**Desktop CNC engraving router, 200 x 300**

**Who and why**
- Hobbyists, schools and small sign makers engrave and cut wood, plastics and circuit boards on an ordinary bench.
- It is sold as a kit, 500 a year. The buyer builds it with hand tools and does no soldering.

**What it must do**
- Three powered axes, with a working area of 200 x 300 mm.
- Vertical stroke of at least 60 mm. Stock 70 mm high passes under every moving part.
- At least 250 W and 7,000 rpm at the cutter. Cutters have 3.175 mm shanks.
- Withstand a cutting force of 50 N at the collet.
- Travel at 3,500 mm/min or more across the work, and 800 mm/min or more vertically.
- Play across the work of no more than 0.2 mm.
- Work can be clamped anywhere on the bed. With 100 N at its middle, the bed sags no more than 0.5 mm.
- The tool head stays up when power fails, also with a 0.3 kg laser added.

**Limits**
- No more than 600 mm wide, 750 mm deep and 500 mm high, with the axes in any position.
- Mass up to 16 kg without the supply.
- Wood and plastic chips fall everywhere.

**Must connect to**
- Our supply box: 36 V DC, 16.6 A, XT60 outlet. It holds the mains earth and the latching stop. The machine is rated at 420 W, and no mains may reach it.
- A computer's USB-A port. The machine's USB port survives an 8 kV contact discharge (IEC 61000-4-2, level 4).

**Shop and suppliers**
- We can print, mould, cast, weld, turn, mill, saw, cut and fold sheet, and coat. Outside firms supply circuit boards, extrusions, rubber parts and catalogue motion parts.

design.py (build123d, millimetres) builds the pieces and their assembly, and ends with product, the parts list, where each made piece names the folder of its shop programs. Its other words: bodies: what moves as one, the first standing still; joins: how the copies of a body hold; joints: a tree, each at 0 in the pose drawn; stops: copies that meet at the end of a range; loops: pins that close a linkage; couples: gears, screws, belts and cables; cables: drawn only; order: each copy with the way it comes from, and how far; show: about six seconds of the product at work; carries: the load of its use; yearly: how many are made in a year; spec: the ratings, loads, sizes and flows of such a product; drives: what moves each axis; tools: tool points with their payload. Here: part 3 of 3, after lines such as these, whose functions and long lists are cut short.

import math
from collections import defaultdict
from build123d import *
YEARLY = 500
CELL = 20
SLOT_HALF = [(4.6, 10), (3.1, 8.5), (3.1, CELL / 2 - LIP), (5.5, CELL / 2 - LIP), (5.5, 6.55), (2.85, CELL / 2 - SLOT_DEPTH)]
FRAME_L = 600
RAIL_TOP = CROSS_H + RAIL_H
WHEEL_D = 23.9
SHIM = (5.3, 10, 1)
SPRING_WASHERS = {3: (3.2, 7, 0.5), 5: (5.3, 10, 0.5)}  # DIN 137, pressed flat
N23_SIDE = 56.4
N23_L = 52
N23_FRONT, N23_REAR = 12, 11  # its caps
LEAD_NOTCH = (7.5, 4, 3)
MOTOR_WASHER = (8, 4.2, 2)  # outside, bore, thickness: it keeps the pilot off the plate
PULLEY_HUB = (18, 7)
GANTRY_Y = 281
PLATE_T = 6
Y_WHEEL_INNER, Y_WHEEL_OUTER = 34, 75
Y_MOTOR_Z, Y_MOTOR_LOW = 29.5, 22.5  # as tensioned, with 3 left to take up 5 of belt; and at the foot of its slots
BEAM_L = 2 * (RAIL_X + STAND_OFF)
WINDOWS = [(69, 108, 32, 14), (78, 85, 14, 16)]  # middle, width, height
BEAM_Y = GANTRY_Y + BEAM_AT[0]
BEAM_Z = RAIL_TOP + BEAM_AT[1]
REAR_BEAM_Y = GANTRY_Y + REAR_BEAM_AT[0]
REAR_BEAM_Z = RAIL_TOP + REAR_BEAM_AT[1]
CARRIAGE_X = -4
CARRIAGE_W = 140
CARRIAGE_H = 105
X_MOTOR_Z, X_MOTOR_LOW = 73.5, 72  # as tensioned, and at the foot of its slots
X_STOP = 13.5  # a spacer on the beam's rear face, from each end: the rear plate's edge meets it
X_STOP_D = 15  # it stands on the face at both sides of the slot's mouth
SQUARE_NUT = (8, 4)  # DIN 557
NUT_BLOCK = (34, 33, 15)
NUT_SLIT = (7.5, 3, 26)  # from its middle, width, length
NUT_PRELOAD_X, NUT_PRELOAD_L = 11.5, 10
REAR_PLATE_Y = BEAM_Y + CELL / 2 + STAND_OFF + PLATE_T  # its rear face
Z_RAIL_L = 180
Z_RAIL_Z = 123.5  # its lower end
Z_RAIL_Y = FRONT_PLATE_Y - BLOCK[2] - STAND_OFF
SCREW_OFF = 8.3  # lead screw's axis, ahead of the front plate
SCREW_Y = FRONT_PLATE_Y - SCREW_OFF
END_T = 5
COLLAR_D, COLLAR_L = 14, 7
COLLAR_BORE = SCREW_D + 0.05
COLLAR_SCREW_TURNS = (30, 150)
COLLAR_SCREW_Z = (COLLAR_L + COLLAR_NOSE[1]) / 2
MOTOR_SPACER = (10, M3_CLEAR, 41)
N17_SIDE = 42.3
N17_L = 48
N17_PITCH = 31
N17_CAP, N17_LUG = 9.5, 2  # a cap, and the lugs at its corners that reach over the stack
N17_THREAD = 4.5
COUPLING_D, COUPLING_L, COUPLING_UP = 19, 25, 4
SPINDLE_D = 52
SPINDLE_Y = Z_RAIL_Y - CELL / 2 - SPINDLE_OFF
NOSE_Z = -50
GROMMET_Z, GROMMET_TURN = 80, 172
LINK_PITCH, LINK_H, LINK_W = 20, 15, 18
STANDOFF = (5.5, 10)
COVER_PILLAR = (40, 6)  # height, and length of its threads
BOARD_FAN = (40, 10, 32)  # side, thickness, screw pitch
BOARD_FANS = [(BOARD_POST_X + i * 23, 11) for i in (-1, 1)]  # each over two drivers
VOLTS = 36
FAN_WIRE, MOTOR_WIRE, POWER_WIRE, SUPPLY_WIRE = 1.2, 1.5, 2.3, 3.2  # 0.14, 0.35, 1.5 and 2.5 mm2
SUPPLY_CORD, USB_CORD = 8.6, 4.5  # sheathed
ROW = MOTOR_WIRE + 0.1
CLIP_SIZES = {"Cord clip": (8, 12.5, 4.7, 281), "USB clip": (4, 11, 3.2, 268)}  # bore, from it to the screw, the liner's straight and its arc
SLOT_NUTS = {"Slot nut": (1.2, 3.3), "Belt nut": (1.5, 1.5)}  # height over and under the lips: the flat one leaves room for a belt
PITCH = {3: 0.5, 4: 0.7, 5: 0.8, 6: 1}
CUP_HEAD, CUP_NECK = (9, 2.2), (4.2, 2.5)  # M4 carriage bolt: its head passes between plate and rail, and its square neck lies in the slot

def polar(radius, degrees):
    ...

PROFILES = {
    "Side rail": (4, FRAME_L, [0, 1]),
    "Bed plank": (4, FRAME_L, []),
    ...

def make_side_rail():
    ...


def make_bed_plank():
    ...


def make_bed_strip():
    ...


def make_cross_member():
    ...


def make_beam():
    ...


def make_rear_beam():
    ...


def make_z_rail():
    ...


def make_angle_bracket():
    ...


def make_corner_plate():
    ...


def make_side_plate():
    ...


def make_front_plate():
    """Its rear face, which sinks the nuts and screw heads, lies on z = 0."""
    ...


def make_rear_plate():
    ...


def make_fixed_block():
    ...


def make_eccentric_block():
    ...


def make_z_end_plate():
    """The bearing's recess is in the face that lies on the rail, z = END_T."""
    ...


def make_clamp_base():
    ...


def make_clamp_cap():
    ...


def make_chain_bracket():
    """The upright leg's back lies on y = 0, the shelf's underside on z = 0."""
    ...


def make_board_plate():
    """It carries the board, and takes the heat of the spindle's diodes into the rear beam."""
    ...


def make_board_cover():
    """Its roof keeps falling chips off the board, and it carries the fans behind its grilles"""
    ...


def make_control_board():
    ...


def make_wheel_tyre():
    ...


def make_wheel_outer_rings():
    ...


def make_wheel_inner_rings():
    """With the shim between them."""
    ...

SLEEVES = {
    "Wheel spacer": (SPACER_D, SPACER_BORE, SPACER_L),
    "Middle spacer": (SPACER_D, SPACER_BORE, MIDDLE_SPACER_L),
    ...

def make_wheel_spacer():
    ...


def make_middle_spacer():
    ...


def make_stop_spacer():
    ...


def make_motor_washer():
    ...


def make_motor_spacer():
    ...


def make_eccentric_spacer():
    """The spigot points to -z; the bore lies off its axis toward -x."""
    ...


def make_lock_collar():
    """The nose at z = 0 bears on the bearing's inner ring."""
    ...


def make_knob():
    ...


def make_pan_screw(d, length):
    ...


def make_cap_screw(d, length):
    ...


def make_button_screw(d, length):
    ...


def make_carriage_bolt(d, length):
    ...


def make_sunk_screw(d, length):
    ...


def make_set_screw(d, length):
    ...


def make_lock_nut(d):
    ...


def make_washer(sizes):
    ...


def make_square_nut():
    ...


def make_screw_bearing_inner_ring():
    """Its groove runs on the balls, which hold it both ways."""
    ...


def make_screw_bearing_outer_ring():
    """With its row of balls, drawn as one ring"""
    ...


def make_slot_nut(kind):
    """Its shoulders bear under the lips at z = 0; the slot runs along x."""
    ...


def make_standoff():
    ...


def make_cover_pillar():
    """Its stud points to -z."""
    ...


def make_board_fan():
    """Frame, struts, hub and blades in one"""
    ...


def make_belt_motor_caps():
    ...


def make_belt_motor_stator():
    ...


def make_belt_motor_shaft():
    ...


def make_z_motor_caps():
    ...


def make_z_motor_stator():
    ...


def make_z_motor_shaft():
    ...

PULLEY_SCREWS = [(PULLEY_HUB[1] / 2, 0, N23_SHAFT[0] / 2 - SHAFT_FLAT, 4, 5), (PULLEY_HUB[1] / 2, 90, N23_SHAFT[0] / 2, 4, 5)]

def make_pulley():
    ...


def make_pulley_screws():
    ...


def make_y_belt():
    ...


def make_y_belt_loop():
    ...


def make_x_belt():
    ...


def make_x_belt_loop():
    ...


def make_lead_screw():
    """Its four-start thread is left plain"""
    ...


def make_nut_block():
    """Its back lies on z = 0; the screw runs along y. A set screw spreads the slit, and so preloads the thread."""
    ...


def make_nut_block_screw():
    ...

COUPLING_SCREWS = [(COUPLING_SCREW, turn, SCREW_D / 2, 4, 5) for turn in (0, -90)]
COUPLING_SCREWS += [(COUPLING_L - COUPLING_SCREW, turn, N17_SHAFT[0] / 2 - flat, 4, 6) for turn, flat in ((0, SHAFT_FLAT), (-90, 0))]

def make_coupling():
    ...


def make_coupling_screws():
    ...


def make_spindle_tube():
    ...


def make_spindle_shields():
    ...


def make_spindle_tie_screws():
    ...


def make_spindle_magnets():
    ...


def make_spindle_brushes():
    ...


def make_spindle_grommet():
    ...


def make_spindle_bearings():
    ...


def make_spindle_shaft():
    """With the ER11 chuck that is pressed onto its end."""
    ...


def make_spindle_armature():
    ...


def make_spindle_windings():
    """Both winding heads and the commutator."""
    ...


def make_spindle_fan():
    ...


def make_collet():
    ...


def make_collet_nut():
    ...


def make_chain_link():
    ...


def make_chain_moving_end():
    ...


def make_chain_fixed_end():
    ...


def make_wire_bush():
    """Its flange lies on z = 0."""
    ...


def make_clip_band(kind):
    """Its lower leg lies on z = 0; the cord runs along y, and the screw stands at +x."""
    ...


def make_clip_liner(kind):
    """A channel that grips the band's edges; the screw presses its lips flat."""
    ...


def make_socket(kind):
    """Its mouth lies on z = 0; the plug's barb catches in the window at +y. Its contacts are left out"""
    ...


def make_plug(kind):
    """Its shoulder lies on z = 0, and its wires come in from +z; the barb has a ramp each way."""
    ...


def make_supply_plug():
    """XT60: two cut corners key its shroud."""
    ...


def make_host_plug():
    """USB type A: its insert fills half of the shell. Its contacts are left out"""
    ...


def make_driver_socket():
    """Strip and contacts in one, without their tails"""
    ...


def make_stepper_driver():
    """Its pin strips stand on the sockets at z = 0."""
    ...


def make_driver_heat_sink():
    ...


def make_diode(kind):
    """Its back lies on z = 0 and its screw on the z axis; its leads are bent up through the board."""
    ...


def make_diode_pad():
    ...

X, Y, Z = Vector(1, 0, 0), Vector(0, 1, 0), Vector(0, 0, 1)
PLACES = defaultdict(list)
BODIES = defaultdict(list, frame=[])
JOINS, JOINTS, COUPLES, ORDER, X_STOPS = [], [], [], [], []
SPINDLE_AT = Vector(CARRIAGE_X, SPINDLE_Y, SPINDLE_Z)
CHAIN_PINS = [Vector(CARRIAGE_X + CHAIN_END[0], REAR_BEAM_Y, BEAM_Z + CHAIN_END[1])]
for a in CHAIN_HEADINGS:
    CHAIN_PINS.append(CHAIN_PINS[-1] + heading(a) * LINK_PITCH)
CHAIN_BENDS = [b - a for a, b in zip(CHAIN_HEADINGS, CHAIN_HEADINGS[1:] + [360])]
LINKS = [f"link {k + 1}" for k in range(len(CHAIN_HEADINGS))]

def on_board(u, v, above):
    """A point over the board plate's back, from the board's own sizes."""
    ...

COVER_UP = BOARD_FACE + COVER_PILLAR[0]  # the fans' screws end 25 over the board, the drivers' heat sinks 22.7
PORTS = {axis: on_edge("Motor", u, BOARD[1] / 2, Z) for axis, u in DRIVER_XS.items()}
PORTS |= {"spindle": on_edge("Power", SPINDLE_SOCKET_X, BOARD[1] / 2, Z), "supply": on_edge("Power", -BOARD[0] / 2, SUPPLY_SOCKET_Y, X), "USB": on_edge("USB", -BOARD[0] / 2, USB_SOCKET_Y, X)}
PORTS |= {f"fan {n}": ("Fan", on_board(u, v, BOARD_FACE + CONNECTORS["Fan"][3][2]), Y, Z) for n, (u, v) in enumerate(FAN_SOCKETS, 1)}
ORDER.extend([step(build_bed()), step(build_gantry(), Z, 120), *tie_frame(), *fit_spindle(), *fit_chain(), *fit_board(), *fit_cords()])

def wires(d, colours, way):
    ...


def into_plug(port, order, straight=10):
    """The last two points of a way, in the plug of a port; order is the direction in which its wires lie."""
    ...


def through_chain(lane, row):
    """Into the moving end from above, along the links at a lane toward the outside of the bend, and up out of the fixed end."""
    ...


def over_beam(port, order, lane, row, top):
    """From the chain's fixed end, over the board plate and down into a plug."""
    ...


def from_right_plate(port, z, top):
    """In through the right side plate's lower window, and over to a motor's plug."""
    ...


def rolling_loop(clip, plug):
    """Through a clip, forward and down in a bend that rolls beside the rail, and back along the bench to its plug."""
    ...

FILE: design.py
def cables():
    phases, power, row = ["black", "green", "red", "blue"], ["red", "black"], Y * ROW
    out, notch = BEAM_L / 2 + PLATE_T, N23_SIDE / 2 - LEAD_NOTCH[1] / 2
    cap = MOTOR_WASHER[2] + N23_L - N23_REAR / 2
    motor_z, window_z = RAIL_TOP + Y_MOTOR_Z, RAIL_TOP + WINDOWS[1][1]
    left = [("gantry", (-out - cap, GANTRY_Y, motor_z - notch), -Z, row), ("gantry", (-out - cap, GANTRY_Y + 18, 106), Y, Z * ROW),
            ("gantry", (-out - cap + 4, GANTRY_Y + 44, 135), (0.2, 0.3, 1), -row), ("gantry", (-out - 24, REAR_BEAM_Y - 4, REAR_BEAM_Z - 3), (1, 0.4, 0.5), -row),
            *(("gantry", (x, REAR_BEAM_Y, REAR_BEAM_Z), X, -row) for x in (-out - 2, -out + CELL, 0, out - CELL, out + 2)),
            ("gantry", (out + 15, REAR_BEAM_Y + 3, REAR_BEAM_Z + 13), Z, -row)]
    left = [(body, at, along, -across) for body, at, along, across in left] + from_right_plate("left Y", window_z - 3, 251)
    right = [("gantry", (out + cap, GANTRY_Y + notch, motor_z), Y, Z * -ROW), ("gantry", (out + cap - 6, GANTRY_Y + 62, motor_z + 24), (-0.2, 0.5, 1), row),
             *from_right_plate("right Y", window_z + 3, 245)]
    x_motor = [("carriage", (CARRIAGE_X, REAR_PLATE_Y + cap, BEAM_Z + X_MOTOR_Z + notch), Z, X * -ROW),
               ("carriage", (CARRIAGE_X, REAR_PLATE_Y + cap - 11, BEAM_Z + 110), -Y, X * -ROW), ("carriage", (CARRIAGE_X - 24, REAR_BEAM_Y, BEAM_Z + 107), (-1, 0, -0.2), row),
               *through_chain(-3.5, row), *over_beam("X", X, -3.5, row, 244)]
    corner, z_cap = Vector(1, 1, 0).normalized(), Z_RAIL_Z + Z_RAIL_L + END_T + MOTOR_SPACER[2] + N17_L - N17_CAP / 2
    across = Z.cross(corner) * ROW
    z_motor = [("slide", Vector(CARRIAGE_X, SCREW_Y, z_cap) + corner * (N17_SIDE / 2 - LEAD_NOTCH[1] / 2), corner, across),
               ("slide", Vector(CARRIAGE_X, SCREW_Y, z_cap - 14) + corner * 34, -Z, across), ("slide", (CARRIAGE_X + 32, SCREW_Y + 34, 335), (0, 0.2, -1), across),
               ("carriage", (CARRIAGE_X + 16, BEAM_Y + 2, BEAM_Z + 92), (-1, 0.2, -0.3), Z * ROW),
               ("carriage", (CARRIAGE_X - 16, BEAM_Y + 12, BEAM_Z + 89), (-1, 0.1, -0.1), Z * ROW), ("carriage", (CARRIAGE_X - 36, BEAM_Y + 15, BEAM_Z + 88), (-1, 0.2, 0), Z * ROW),
               ("carriage", (CARRIAGE_X - 48, REAR_PLATE_Y, BEAM_Z + 90), (0, 1, 0.3), Z * ROW),
               *through_chain(-1, row), *over_beam("Z", X, -1, row, 238)]
    grommet, pair = Vector(*polar(1, GROMMET_TURN)), POWER_WIRE + 0.1
    spindle = [("slide", SPINDLE_AT + Z * GROMMET_Z + grommet * (SPINDLE_D / 2), grommet, Z * -pair), ("slide", (CARRIAGE_X - 46, SPINDLE_Y + 16, 270), (-0.2, 0.7, 1), (Y - Z) * 0.7 * pair),
               ("slide", (CARRIAGE_X - 38, SCREW_Y - 22, 334), (0.2, 1, 1), (Y - Z) * 0.7 * pair), ("slide", (CARRIAGE_X - 36, BEAM_Y - 14, 338), (0, 1, -0.4), X * -pair),
               ("carriage", (CARRIAGE_X - 46, REAR_PLATE_Y, BEAM_Z + 104), (-0.1, 1, -0.3), X * -pair),
               *through_chain(2.5, Y * -pair), *over_beam("spindle", -X, 2.5, Y * -pair, 239)]
    sheath = PORTS["supply"][1] + X * 28
    cores = [("gantry", sheath, -X, Z * -SUPPLY_WIRE), *into_plug("supply", -Z, 2)]
    supply = [("gantry", sheath, X, Z), ("gantry", sheath + Vector(50, 37, -15), (0.4, 0.9, -1), Z), ("gantry", sheath + Vector(43, 50, -60), (-0.7, -0.3, -1), Z), *rolling_loop("Cord clip", "Supply plug")]
    usb = [(body, at, -along, X) for body, at, along, _ in into_plug("USB", X, 1)[::-1]]
    usb += [("gantry", usb[-1][1] + Vector(29, 22, -7), (0.5, 0.9, -1), X), ("gantry", usb[-1][1] + Vector(28, 26, -36), (-0.6, -0.6, -1), X), *rolling_loop("USB clip", "Host plug")]
    fans = [[("gantry", on_board(u + 10, v - BOARD_FAN[0] / 2, COVER_UP - BOARD_FAN[1] / 2), -Z, X * -ROW), *into_plug(f"fan {n}", -X, 6)] for n, (u, v) in enumerate(BOARD_FANS, 1)]
    return [*(wire for way in fans for wire in wires(FAN_WIRE, power, way)), *(wire for way in (left, right, x_motor, z_motor) for wire in wires(MOTOR_WIRE, phases, way)),
            *wires(POWER_WIRE, power, spindle), *wires(SUPPLY_WIRE, power, cores), *wires(SUPPLY_CORD, ["black"], supply), *wires(USB_CORD, ["grey"], usb)]


def copies(piece, shape):
    return [place * shape for place in PLACES[piece]]


if __name__ == "__main__":
    assembly = Compound(children=[
        *copies("Side rail", make_side_rail()),  # Side rail
        *copies("Bed plank", make_bed_plank()),  # Bed plank
        *copies("Bed strip", make_bed_strip()),  # Bed strip
        *copies("Cross member", make_cross_member()),  # Cross member
        *copies("Corner plate", make_corner_plate()),  # Corner plate
        *copies("Angle bracket", make_angle_bracket()),  # Angle bracket
        *copies("Side plate", make_side_plate()),  # Side plate
        *copies("Beam", make_beam()),  # Beam
        *copies("Rear beam", make_rear_beam()),  # Rear beam
        *copies("Front plate", make_front_plate()),  # Front plate
        *copies("Rear plate", make_rear_plate()),  # Rear plate
        *copies("Fixed block", make_fixed_block()),  # Fixed block
        *copies("Eccentric block", make_eccentric_block()),  # Eccentric block
        *copies("Z rail", make_z_rail()),  # Z rail
        *copies("Z end plate", make_z_end_plate()),  # Z end plate
        *copies("Clamp base", make_clamp_base()),  # Clamp base
        *copies("Clamp cap", make_clamp_cap()),  # Clamp cap
        *copies("Wheel tyre", make_wheel_tyre()),  # Wheel tyre
        *copies("Wheel spacer", make_wheel_spacer()),  # Wheel spacer
        *copies("Middle spacer", make_middle_spacer()),  # Middle spacer
        *copies("Stop spacer", make_stop_spacer()),  # Stop spacer
        *copies("Eccentric spacer", make_eccentric_spacer()),  # Eccentric spacer
        *copies("Motor washer", make_motor_washer()),  # Motor washer
        *copies("Motor spacer", make_motor_spacer()),  # Motor spacer
        *copies("Lock collar", make_lock_collar()),  # Lock collar
        *copies("Knob", make_knob()),  # Knob
        *copies("Chain bracket", make_chain_bracket()),  # Chain bracket
        *copies("Board plate", make_board_plate()),  # Board plate
        *copies("Board cover", make_board_cover()),  # Board cover
        *copies("Control board", make_control_board()),  # Control board
        *copies("Belt motor caps", make_belt_motor_caps()),  # Belt motor caps
        *copies("Belt motor stator", make_belt_motor_stator()),  # Belt motor stator
        *copies("Belt motor shaft", make_belt_motor_shaft()),  # Belt motor shaft
        *copies("Z motor caps", make_z_motor_caps()),  # Z motor caps
        *copies("Z motor stator", make_z_motor_stator()),  # Z motor stator
        *copies("Z motor shaft", make_z_motor_shaft()),  # Z motor shaft
        *copies("Pulley", make_pulley()),  # Pulley
        *copies("Pulley screws", make_pulley_screws()),  # Pulley screws
        *copies("Y belt", make_y_belt()),  # Y belt
        *copies("Y belt loop", make_y_belt_loop()),  # Y belt loop
        *copies("X belt", make_x_belt()),  # X belt
        *copies("X belt loop", make_x_belt_loop()),  # X belt loop
        *copies("Lead screw", make_lead_screw()),  # Lead screw
        *copies("Nut block", make_nut_block()),  # Nut block
        *copies("Nut block screw", make_nut_block_screw()),  # Nut block screw
        *copies("Coupling", make_coupling()),  # Coupling
        *copies("Coupling screws", make_coupling_screws()),  # Coupling screws
        *copies("Spindle tube", make_spindle_tube()),  # Spindle tube
        *copies("Spindle shields", make_spindle_shields()),  # Spindle shields
        *copies("Spindle tie screws", make_spindle_tie_screws()),  # Spindle tie screws
        *copies("Spindle magnets", make_spindle_magnets()),  # Spindle magnets
        *copies("Spindle brushes", make_spindle_brushes()),  # Spindle brushes
        *copies("Spindle grommet", make_spindle_grommet()),  # Spindle grommet
        *copies("Spindle bearings", make_spindle_bearings()),  # Spindle bearings
        *copies("Spindle shaft", make_spindle_shaft()),  # Spindle shaft
        *copies("Spindle armature", make_spindle_armature()),  # Spindle armature
        *copies("Spindle windings", make_spindle_windings()),  # Spindle windings
        *copies("Spindle fan", make_spindle_fan()),  # Spindle fan
        *copies("Collet", make_collet()),  # Collet
        *copies("Collet nut", make_collet_nut()),  # Collet nut

        *copies("Chain link", make_chain_link()),  # Chain link
        *copies("Chain moving end", make_chain_moving_end()),  # Chain moving end
        *copies("Chain fixed end", make_chain_fixed_end()),  # Chain fixed end
        *copies("Wire bush", make_wire_bush()),  # Wire bush
        *copies("Cord clip", make_clip_band("Cord clip")),  # Cord clip
        *copies("Cord clip liner", make_clip_liner("Cord clip")),  # Cord clip liner
        *copies("USB clip", make_clip_band("USB clip")),  # USB clip
        *copies("USB clip liner", make_clip_liner("USB clip")),  # USB clip liner
        *copies("Supply plug", make_supply_plug()),  # Supply plug
        *copies("Host plug", make_host_plug()),  # Host plug
        *copies("Motor socket", make_socket("Motor")),  # Motor socket
        *copies("Motor plug", make_plug("Motor")),  # Motor plug
        *copies("Power socket", make_socket("Power")),  # Power socket
        *copies("Power plug", make_plug("Power")),  # Power plug
        *copies("Fan socket", make_socket("Fan")),  # Fan socket
        *copies("Fan plug", make_plug("Fan")),  # Fan plug
        *copies("USB socket", make_socket("USB")),  # USB socket
        *copies("USB plug", make_plug("USB")),  # USB plug
        *copies("Driver socket", make_driver_socket()),  # Driver socket
        *copies("Stepper driver", make_stepper_driver()),  # Stepper driver
        *copies("Driver heat sink", make_driver_heat_sink()),  # Driver heat sink
        *copies("Blocking diode", make_diode("Blocking diode")),  # Blocking diode
        *copies("Freewheel diode", make_diode("Freewheel diode")),  # Freewheel diode
        *copies("Diode pad", make_diode_pad()),  # Diode pad
        *copies("Slot nut", make_slot_nut("Slot nut")),  # Slot nut
        *copies("Belt nut", make_slot_nut("Belt nut")),  # Belt nut
        *copies("Standoff", make_standoff()),  # Standoff
        *copies("Cover pillar", make_cover_pillar()),  # Cover pillar
        *copies("Board fan", make_board_fan()),  # Board fan
        *copies("Shim", make_washer(SHIM)),  # Shim
        *copies("Spring washer M3", make_washer(SPRING_WASHERS[3])),  # Spring washer M3
        *copies("Spring washer M5", make_washer(SPRING_WASHERS[5])),  # Spring washer M5
        *copies("Square nut", make_square_nut()),  # Square nut
        *copies("Wheel bearing outer ring", make_wheel_outer_rings()),  # Wheel bearing outer ring
        *copies("Wheel bearing inner ring", make_wheel_inner_rings()),  # Wheel bearing inner ring
        *copies("Screw bearing outer ring", make_screw_bearing_outer_ring()),  # Screw bearing outer ring
        *copies("Screw bearing inner ring", make_screw_bearing_inner_ring()),  # Screw bearing inner ring
        *copies("Pan screw M3x6", make_pan_screw(3, 6)),  # Pan screw M3x6
        *copies("Pan screw M3x8", make_pan_screw(3, 8)),  # Pan screw M3x8
        *copies("Pan screw M3x10", make_pan_screw(3, 10)),  # Pan screw M3x10
        *copies("Pan screw M3x18", make_pan_screw(3, 18)),  # Pan screw M3x18
        *copies("Pan screw M5x6", make_pan_screw(5, 6)),  # Pan screw M5x6
        *copies("Pan screw M5x8", make_pan_screw(5, 8)),  # Pan screw M5x8
        *copies("Pan screw M5x10", make_pan_screw(5, 10)),  # Pan screw M5x10
        *copies("Pan screw M5x12", make_pan_screw(5, 12)),  # Pan screw M5x12
        *copies("Pan screw M5x16", make_pan_screw(5, 16)),  # Pan screw M5x16
        *copies("Pan screw M5x20", make_pan_screw(5, 20)),  # Pan screw M5x20
        *copies("Pan screw M5x35", make_pan_screw(5, 35)),  # Pan screw M5x35
        *copies("Pan screw M5x40", make_pan_screw(5, 40)),  # Pan screw M5x40
        *copies("Pan screw M5x65", make_pan_screw(5, 65)),  # Pan screw M5x65
        *copies("Button screw M4x20", make_button_screw(4, 20)),  # Button screw M4x20
        *copies("Carriage bolt M4x20", make_carriage_bolt(4, 20)),  # Carriage bolt M4x20
        *copies("Cap screw M3x50", make_cap_screw(3, 50)),  # Cap screw M3x50
        *copies("Cap screw M4x10", make_cap_screw(4, 10)),  # Cap screw M4x10
        *copies("Cap screw M5x12", make_cap_screw(5, 12)),  # Cap screw M5x12
        *copies("Cap screw M6x50", make_cap_screw(6, 50)),  # Cap screw M6x50
        *copies("Sunk screw M4x16", make_sunk_screw(4, 16)),  # Sunk screw M4x16
        *copies("Set screw M3x3", make_set_screw(3, 3)),  # Set screw M3x3
        *copies("Lock nut M3", make_lock_nut(3)),  # Lock nut M3
        *copies("Lock nut M4", make_lock_nut(4)),  # Lock nut M4
        *copies("Lock nut M5", make_lock_nut(5)),  # Lock nut M5
    ])


def made(name, material, finish):
    return {name: {"folder": name.lower().replace(" ", "_"), "material": material, "finish": finish}}


def unit(bought, parts, **more):
    """The parts of one bought unit: material, finish and grams of each."""
    return {name: {"bought": bought, "material": material, "finish": finish, "grams": grams, **more, **(extra[0] if extra else {})} for name, (material, finish, grams, *extra) in parts.items()}


def thread(male, d, start, end):
    return {"male": male, "d": d, "pitch": PITCH[d], "from": list(start), "to": list(end)}


def hub_threads(seats, male, outside=None):
    return {"threads": [thread(male, d, (*polar(tip, turn), z), (*polar(outside or tip + length, turn), z)) for z, turn, tip, d, length in seats]}


def preload_thread(male, start, end):
    return {"threads": [thread(male, 5, (NUT_PRELOAD_X, start, SCREW_OFF), (NUT_PRELOAD_X, end, SCREW_OFF))]}


STANDARDS = {"Pan screw": "ISO7045", "Button screw": "ISO7380", "Cap screw": "ISO4762", "Sunk screw": "ISO10642", "Set screw": "ISO4026", "Lock nut": "ISO10511", "Spring washer": "DIN137"}
PIECES = {}
for name in [*PROFILES, "Angle bracket"]:
    PIECES |= made(name, "aluminium 6063-T6", "aluminium")
for name in ["Corner plate", "Side plate", "Front plate", "Rear plate", "Fixed block", "Eccentric block", "Z end plate", "Clamp base", "Clamp cap", "Knob", "Motor spacer"]:
    PIECES |= made(name, "aluminium 6061-T6", "aluminium")
PIECES |= made("Chain bracket", "aluminium 5052-H32", "aluminium") | made("Board plate", "aluminium 6061-T6", "black anodised")
PIECES |= made("Board cover", "acrylic", "clear") | made("Control board", "FR4", "green plastic")
PIECES |= unit("V-wheel 24 x 10.2 for V-slot, acetal, with two 625 ball bearings and their shim", {
    "Wheel tyre": ("acetal (POM)", "black plastic", 2.8), "Wheel bearing outer ring": ("bearing steel", "steel", 7), "Wheel bearing inner ring": ("bearing steel", "steel", 3.3)})
for name, grams in (("Wheel spacer", 0.9), ("Middle spacer", 1.4), ("Stop spacer", 2.5), ("Motor washer", 0.2)):
    PIECES |= unit("aluminium round spacer, outside {}, bore {}, {} long".format(*SLEEVES[name]), {name: ("aluminium 6061", "aluminium", grams)})
PIECES |= unit("eccentric spacer for V-wheels, 6 long, 8 across flats, bore 5", {"Eccentric spacer": ("steel", "zinc steel", 2)})
PIECES |= unit("lock collar 8 x 14 x 7 for lead screws, tapped M3", {"Lock collar": ("steel", "zinc steel", 5, {
    "threads": [thread(False, 3, (*polar(COLLAR_BORE / 2, a), COLLAR_SCREW_Z), (*polar(COLLAR_D / 2, a), COLLAR_SCREW_Z)) for a in COLLAR_SCREW_TURNS]})})
PIECES |= unit("NEMA stepper motor 23, 57 x 52, D shaft 6.35, 1.0 N m at 1.5 A", {
    "Belt motor caps": ("die-cast aluminium", "black paint", 130), "Belt motor stator": ("laminated steel", "black paint", 490), "Belt motor shaft": ("stainless steel 303", "ground steel", 20)})
PIECES |= unit("NEMA stepper motor 17, 42 x 48, double D shaft 5, 0.55 N m, 2 A", {
    "Z motor caps": ("die-cast aluminium", "aluminium", 60, {"threads": [thread(False, 3, (i * N17_PITCH / 2, k * N17_PITCH / 2, 0), (i * N17_PITCH / 2, k * N17_PITCH / 2, -N17_THREAD)) for i in (-1, 1) for k in (-1, 1)]}),
    "Z motor stator": ("laminated steel", "black paint", 300), "Z motor shaft": ("stainless steel 303", "ground steel", 13)})
PIECES |= unit("timing pulley 3GT, 16 teeth, 6 mm belt, bore 6.35", {
    "Pulley": ("aluminium 6061", "aluminium", 6, hub_threads(PULLEY_SCREWS, False, PULLEY_HUB[0] / 2)), "Pulley screws": ("steel 45H", "black steel", 0.7, hub_threads(PULLEY_SCREWS, True))})
# A belt is bought with 25 to spare at each end, by which it is pulled while it is anchored; the tails are then cut off
PIECES |= unit("timing belt 3GT, 6 wide, open, 700 long", {"Y belt": ("rubber", "black rubber", 8), "Y belt loop": ("rubber", "black rubber", 1.3)}, flexible=True)
PIECES |= unit("timing belt 3GT, 6 wide, open, 500 long", {"X belt": ("rubber", "black rubber", 5.4), "X belt loop": ("rubber", "black rubber", 1.8)}, flexible=True)
PIECES |= unit("lead screw Tr8 x 8 (P2) with anti-backlash acetal nut block", {
    "Lead screw": ("stainless steel 304", "stainless steel", 62), "Nut block": ("acetal (POM)", "black plastic", 18, preload_thread(False, NUT_BLOCK[1] / 2, sum(NUT_SLIT[:2]))),
    "Nut block screw": ("steel 45H", "black steel", 1, preload_thread(True, NUT_SLIT[0] + NUT_PRELOAD_L, NUT_SLIT[0]))})
PIECES |= unit("helical beam coupling 19 x 25, bores 5 and 8", {
    "Coupling": ("aluminium 7075", "aluminium", 14, hub_threads(COUPLING_SCREWS, False, COUPLING_D / 2)), "Coupling screws": ("steel 45H", "black steel", 1.5, hub_threads(COUPLING_SCREWS, True))})
PIECES |= unit("brushed DC spindle motor 52 mm, 12 to 48 V, 400 W at 48 V and 10 A, with ER11 chuck and 3.175 collet", {
    "Spindle tube": ("steel", "chrome", 250), "Spindle shields": ("die-cast aluminium", "black paint", 45), "Spindle tie screws": ("steel", "zinc steel", 10),
    "Spindle magnets": ("ferrite", "dark grey paint", 105), "Spindle brushes": ("carbon", "black plastic", 6), "Spindle grommet": ("rubber", "black rubber", 0.3),
    "Spindle bearings": ("bearing steel", "steel", 24), "Spindle shaft": ("steel", "ground steel", 95), "Spindle armature": ("laminated steel", "steel", 220),
    "Spindle windings": ("copper", "copper", 100), "Spindle fan": ("ABS, plated", "chrome", 18), "Collet": ("spring steel", "ground steel", 7), "Collet nut": ("steel", "blackened steel", 12)})
PIECES |= unit("drag chain 15 x 18, pitch 20, with end links", {
    "Chain link": ("PA6", "black plastic", 2), "Chain moving end": ("PA6", "black plastic", 2), "Chain fixed end": ("PA6", "black plastic", 2)})
for name, (rib, body) in SLOT_NUTS.items():
    PIECES |= unit(f"slide-in T-slot nut M5, {rib + body:g} high, for profile 20, slot 6", {
        name: ("mild steel", "zinc steel", round(rib + body, 1), {"threads": [thread(False, 5, (0, 0, rib), (0, 0, -body))]})})
PIECES |= unit("square nut M5, DIN 557", {"Square nut": ("mild steel", "zinc steel", 1.4, {"threads": [thread(False, 5, (0, 0, 0), (0, 0, SQUARE_NUT[1]))]})})
PIECES |= unit("brass board pillar M3 x 10, tapped through", {"Standoff": ("brass", "brass", 1.7, {"threads": [thread(False, 3, (0, 0, 0), (0, 0, STANDOFF[1]))]})})
PIECES |= unit("brass board pillar M3 x 40, with stud", {"Cover pillar": ("brass", "brass", 8.5, {
    "threads": [thread(True, 3, (0, 0, 0), (0, 0, -COVER_PILLAR[1])), thread(False, 3, (0, 0, COVER_PILLAR[0]), (0, 0, COVER_PILLAR[0] - COVER_PILLAR[1]))]})})
PIECES |= unit("axial fan 40 x 40 x 10, 12 V 1 W, 11 m3/h", {"Board fan": ("PBT", "black plastic", 17)})
for (name, (bore, *_)), (band, liner) in zip(CLIP_SIZES.items(), ((4.9, 0.9), (3.9, 0.5))):
    PIECES |= unit(f"P-clip {bore} mm, band 12 wide, rubber-lined steel, M5", {name: ("zinc steel", "zinc steel", band), f"{name} liner": ("rubber", "black rubber", liner, {"flexible": True})})
PIECES |= unit("carriage bolt M4 x 20, square neck", {"Carriage bolt M4x20": ("stainless steel 304", "stainless steel", 2.7, {"threads": [thread(True, 4, (0, 0, -CUP_NECK[1]), (0, 0, -20))]})})
PIECES |= unit("pan head wheel bolt M5 x 65, cross recess", {"Pan screw M5x65": ("stainless steel 304", "stainless steel", 11.5, {"threads": [thread(True, 5, (0, 0, -40), (0, 0, -65))]})})
PIECES |= unit("XT60 cord plug, keyed, 30 A, moulded onto 1 m of PUR cord 2 x 2.5 mm2", {"Supply plug": ("PA6", "yellow plastic", 10)})
PIECES |= unit("USB plug, USB-A, moulded onto 1 m of lead", {"Host plug": ("PVC", "grey plastic", 5)})
for kind, bought, finish, grams in (("Motor", "pluggable terminal block, 4 poles, 3.5 pitch, 8 A", "green plastic", 2), ("Power", "pluggable terminal block, 2 poles, 5.08 pitch, 16 A", "green plastic", 2.5),
                                    ("Fan", "JST XH connector, 2 poles", "white plastic", 0.2), ("USB", "USB type B connector", "grey plastic", 4)):
    PIECES |= unit(f"{bought}: board socket", {f"{kind} socket": ("PA66 with tinned brass pins", finish, grams)}) | unit(f"{bought}: keyed plug", {f"{kind} plug": ("PA66", finish, grams)})
PIECES |= unit("socket strip with spring contacts for 0.64 square pins, 8 poles, 2.54 pitch", {"Driver socket": ("PA66 with tinned brass pins", "black plastic", 0.6)})
PIECES |= unit("DRV8825 stepper driver module, 45 V, 2.2 A with its stuck-on heat sink", {"Stepper driver": ("FR4", "purple plastic", 2.5), "Driver heat sink": ("aluminium 6063", "aluminium", 1.1)})
PIECES |= unit("Schottky diode APT30S20B, 200 V, 45 A, TO-247", {"Blocking diode": ("tinned copper in epoxy", "black plastic", 6)})
PIECES |= unit("Schottky diode MBRF1660, 60 V, 16 A, insulated TO-220", {"Freewheel diode": ("tinned copper in epoxy", "black plastic", 1.9)})
PIECES |= unit("insulating thermal pad for TO-247", {"Diode pad": ("silicone", "grey rubber", 0.3)})
PIECES |= unit("push-in cable grommet for a 9 mm hole", {"Wire bush": ("rubber", "black rubber", 0.2)})
PIECES |= {"Shim": {"bought": "ISO7089 M5"}}
PIECES |= {f"Screw bearing {part} ring": {"bought": "BEARING 688"} for part in ("inner", "outer")}
for name in PLACES:
    kind, _, size = name.rpartition(" ")
    if kind in STANDARDS and name not in PIECES:
        PIECES[name] = {"bought": f"{STANDARDS[kind]} {size}", "finish": "blackened steel" if kind in ("Cap screw", "Set screw") else "stainless steel"}

# Each axis runs between its mechanical stops; the working area of 200 x 300 lies within them.
Y_REACH = Y_WHEEL_OUTER + math.sqrt((WHEEL_D / 2) ** 2 - SLOT_HALF[0][0] ** 2) + CELL
X_REACH = BEAM_L / 2 - X_STOP - X_STOP_D / 2 - CARRIAGE_W / 2
Y_RANGE = [round(Y_REACH - GANTRY_Y, 1), round(FRAME_L - Y_REACH - GANTRY_Y, 1)]
X_RANGE = [-X_REACH - CARRIAGE_X, X_REACH - CARRIAGE_X]
Z_RANGE = [BEAM_Z + CARRIAGE_H / 2 - Z_RAIL_Z - Z_RAIL_L, BEAM_Z - CARRIAGE_H / 2 - Z_RAIL_Z]


def rolled(links):
    """The carriage two pitches on for each link that the chain's bend rolls; the three links in the bend's middle find their own place."""
    bend = lambda k: CHAIN_BENDS[k] if 0 <= k < len(LINKS) else 0
    return {"X": 2 * LINK_PITCH * links, **{name: bend(k - links) - bend(k) for k, name in enumerate(LINKS) if k not in (2, 3, 4)}}


# A job: rapid to the start, plunge, cut round an octagon, lift and go home. Chain links rolled, Y, Z, seconds.
JOB = [(-1, -20, 25, 0.4), (-2, -40, 25, 0.4), (-2, -40, -36, 0.7), (-2, 80, -36, 0.7), (-1, 130, -36, 0.35), (0, 130, -36, 0.25), (1, 130, -36, 0.25), (2, 80, -36, 0.35),
       (2, -40, -36, 0.7), (1, -90, -36, 0.35), (0, -90, -36, 0.25), (-1, -90, -36, 0.25), (-2, -40, -36, 0.35), (-2, -40, 0, 0.5), (-1, -20, 0, 0.3), (0, 0, 0, 0.3)]
SHOW = [{"move": {**rolled(links), "Y": y, "Z": z, "spindle": 720 * (k + 1)}, "seconds": seconds, "steady": True} for k, (links, y, z, seconds) in enumerate(JOB)]

product = {
    "name": "Desktop engraving router",
    "yearly": YEARLY,
    "pieces": PIECES,
    "bodies": dict(BODIES),
    "joins": JOINS,
    "joints": [
        {"name": "Y", "type": "slide", "on": "frame", "moves": "gantry", "at": [0, GANTRY_Y, RAIL_TOP], "axis": [0, 1, 0], "range": Y_RANGE},
        {"name": "X", "type": "slide", "on": "gantry", "moves": "carriage", "at": [CARRIAGE_X, BEAM_Y, BEAM_Z], "axis": [1, 0, 0], "range": X_RANGE},
        {"name": "Z", "type": "slide", "on": "carriage", "moves": "slide", "at": [CARRIAGE_X, Z_RAIL_Y, BEAM_Z], "axis": [0, 0, 1], "range": Z_RANGE},
        *JOINTS],
    "stops": [
        {"joint": "Y", "at": Y_RANGE[0], "between": ["Wheel tyre-19", "Cross member-1"]}, {"joint": "Y", "at": Y_RANGE[1], "between": ["Wheel tyre-21", "Cross member-2"]},
        *({"joint": "X", "at": at, "between": ["Rear plate-1", stop]} for at, stop in zip(X_RANGE, X_STOPS)),
        {"joint": "Z", "at": Z_RANGE[0], "between": ["Z end plate-1", "Front plate-1"]}, {"joint": "Z", "at": Z_RANGE[1], "between": ["Z end plate-2", "Front plate-1"]}],
    "loops": [{"between": [LINKS[0], "carriage"], "at": list(CHAIN_PINS[0]), "axis": [0, 1, 0]}],
    "couples": COUPLES,  # a belt is one open length that runs through its loop: here a fixed run and a loop that travels
    # Microstepped at 2 A peak (1.4 A rms), a belt motor holds 0.9 N m, or 118 N at its pulley, and pulls 100 N at full speed (84 rpm).
    # A 3GT belt 6 wide lasts with 120 N, and at that speed its teeth with 155 N if six are in mesh: 100 N on X (4.3 teeth), 140 N on Y (5.5). Cutting asks 50 N.
    # At 36 V and its rated current the spindle gives three quarters of its 400 W, at 8000 rpm; the board limits it to 11.1 A, or 0.4 N m.
    # The Z motor gives 0.39 N m, or 180 N. Without power its detent (22 N mm) and the nut's preload (33 N mm) hold the slide's 17 N mm.
    "drives": [
        {"joint": "Y", "by": ["Belt motor stator-2", "Belt motor shaft-2"], "rated": 200, "peak": 220, "speed": 67},  # both Y motors together; only the left one is named
        {"joint": "X", "by": ["Belt motor stator-1", "Belt motor shaft-1"], "rated": 100, "peak": 110, "speed": 67},
        {"joint": "Z", "by": ["Z motor stator-1", "Z motor shaft-1"], "rated": 110, "peak": 170, "speed": 17},
        {"joint": "spindle", "by": ["Spindle tube-1", "Spindle shaft-1"], "rated": 0.35, "peak": 0.4, "speed": 8000 * 6}],
    "tools": [{"on": "Collet nut-1", "at": list(SPINDLE_AT + Z * NOSE_Z), "payload_kg": 0.3}],  # a laser on a plate under the clamp cap's two left screws, taken at the collet
    # Rails: 36 V, 16.6 A from the supply box off the frame, by the XT60 plug, its cord and J1; the drives take 13 A at most.
    #   The box holds the mains earth and the latching stop, which opens this rail; D1 keeps the coasting spindle from feeding it, so the steppers stop within 5 ms
    #   Behind fuse F2 (4 A): the drivers; 12 V, 2.5 A from the board's step-down converter, for laser and fans; 5 V, 0.1 A from its regulator, for the logic.
    # Right Y motor: driver A1, 2 A, plug J3, through the right plate's lower window.
    # Left Y motor: driver A2, 2 A, plug J4, inside the rear beam; the board crosses one of its phases, so all four plugs are wired alike.
    # X motor: driver A3, 2 A, plug J5, through the chain.  Z motor: driver A4, 2 A, plug J6, through the chain.
    # Spindle: fuse F1 (15 A, 58 V), diode D1 and MOSFET Q1 with its shunt (3 W), 9.7 A, plug J2, through the chain; its fan turns with it. A jam of one second aborts the job.
    # Board fans: 12 V, 0.08 A each, plugs J10 and J14; each blows on the heat sinks of two drivers.
    # Host: USB-A plug, its lead and J13, with the TVS array U7 on both data lines.  Slide switch SW1 gives the speed signal to the spindle or to the laser, never to both.
    # No brake, encoder, limit switch or laser is fitted; J7, J8, J9 and J12 take switches and probe, buttons, the laser and an offline controller.
    "cables": cables(),  # the wires are tied to the chain's two end links; the ties aren't drawn
    "carries": [{"on": [f"Bed plank-{k}" for k in (2, 3)], "newtons": 100}],
    "order": ORDER,  # the set screws of pulleys, collars and coupling, and the knob's screw, go in with thread locker
    "show": SHOW,
    "spec": {
        "grams": 14000,
        "size": [525, None, 419],
        "volts": VOLTS, "watts": 420,
        "loads": [{"on": "Collet nut-1", "newtons": 50, "way": [0, 1, 0], "at": list(SPINDLE_AT + Z * NOSE_Z)}]},
}
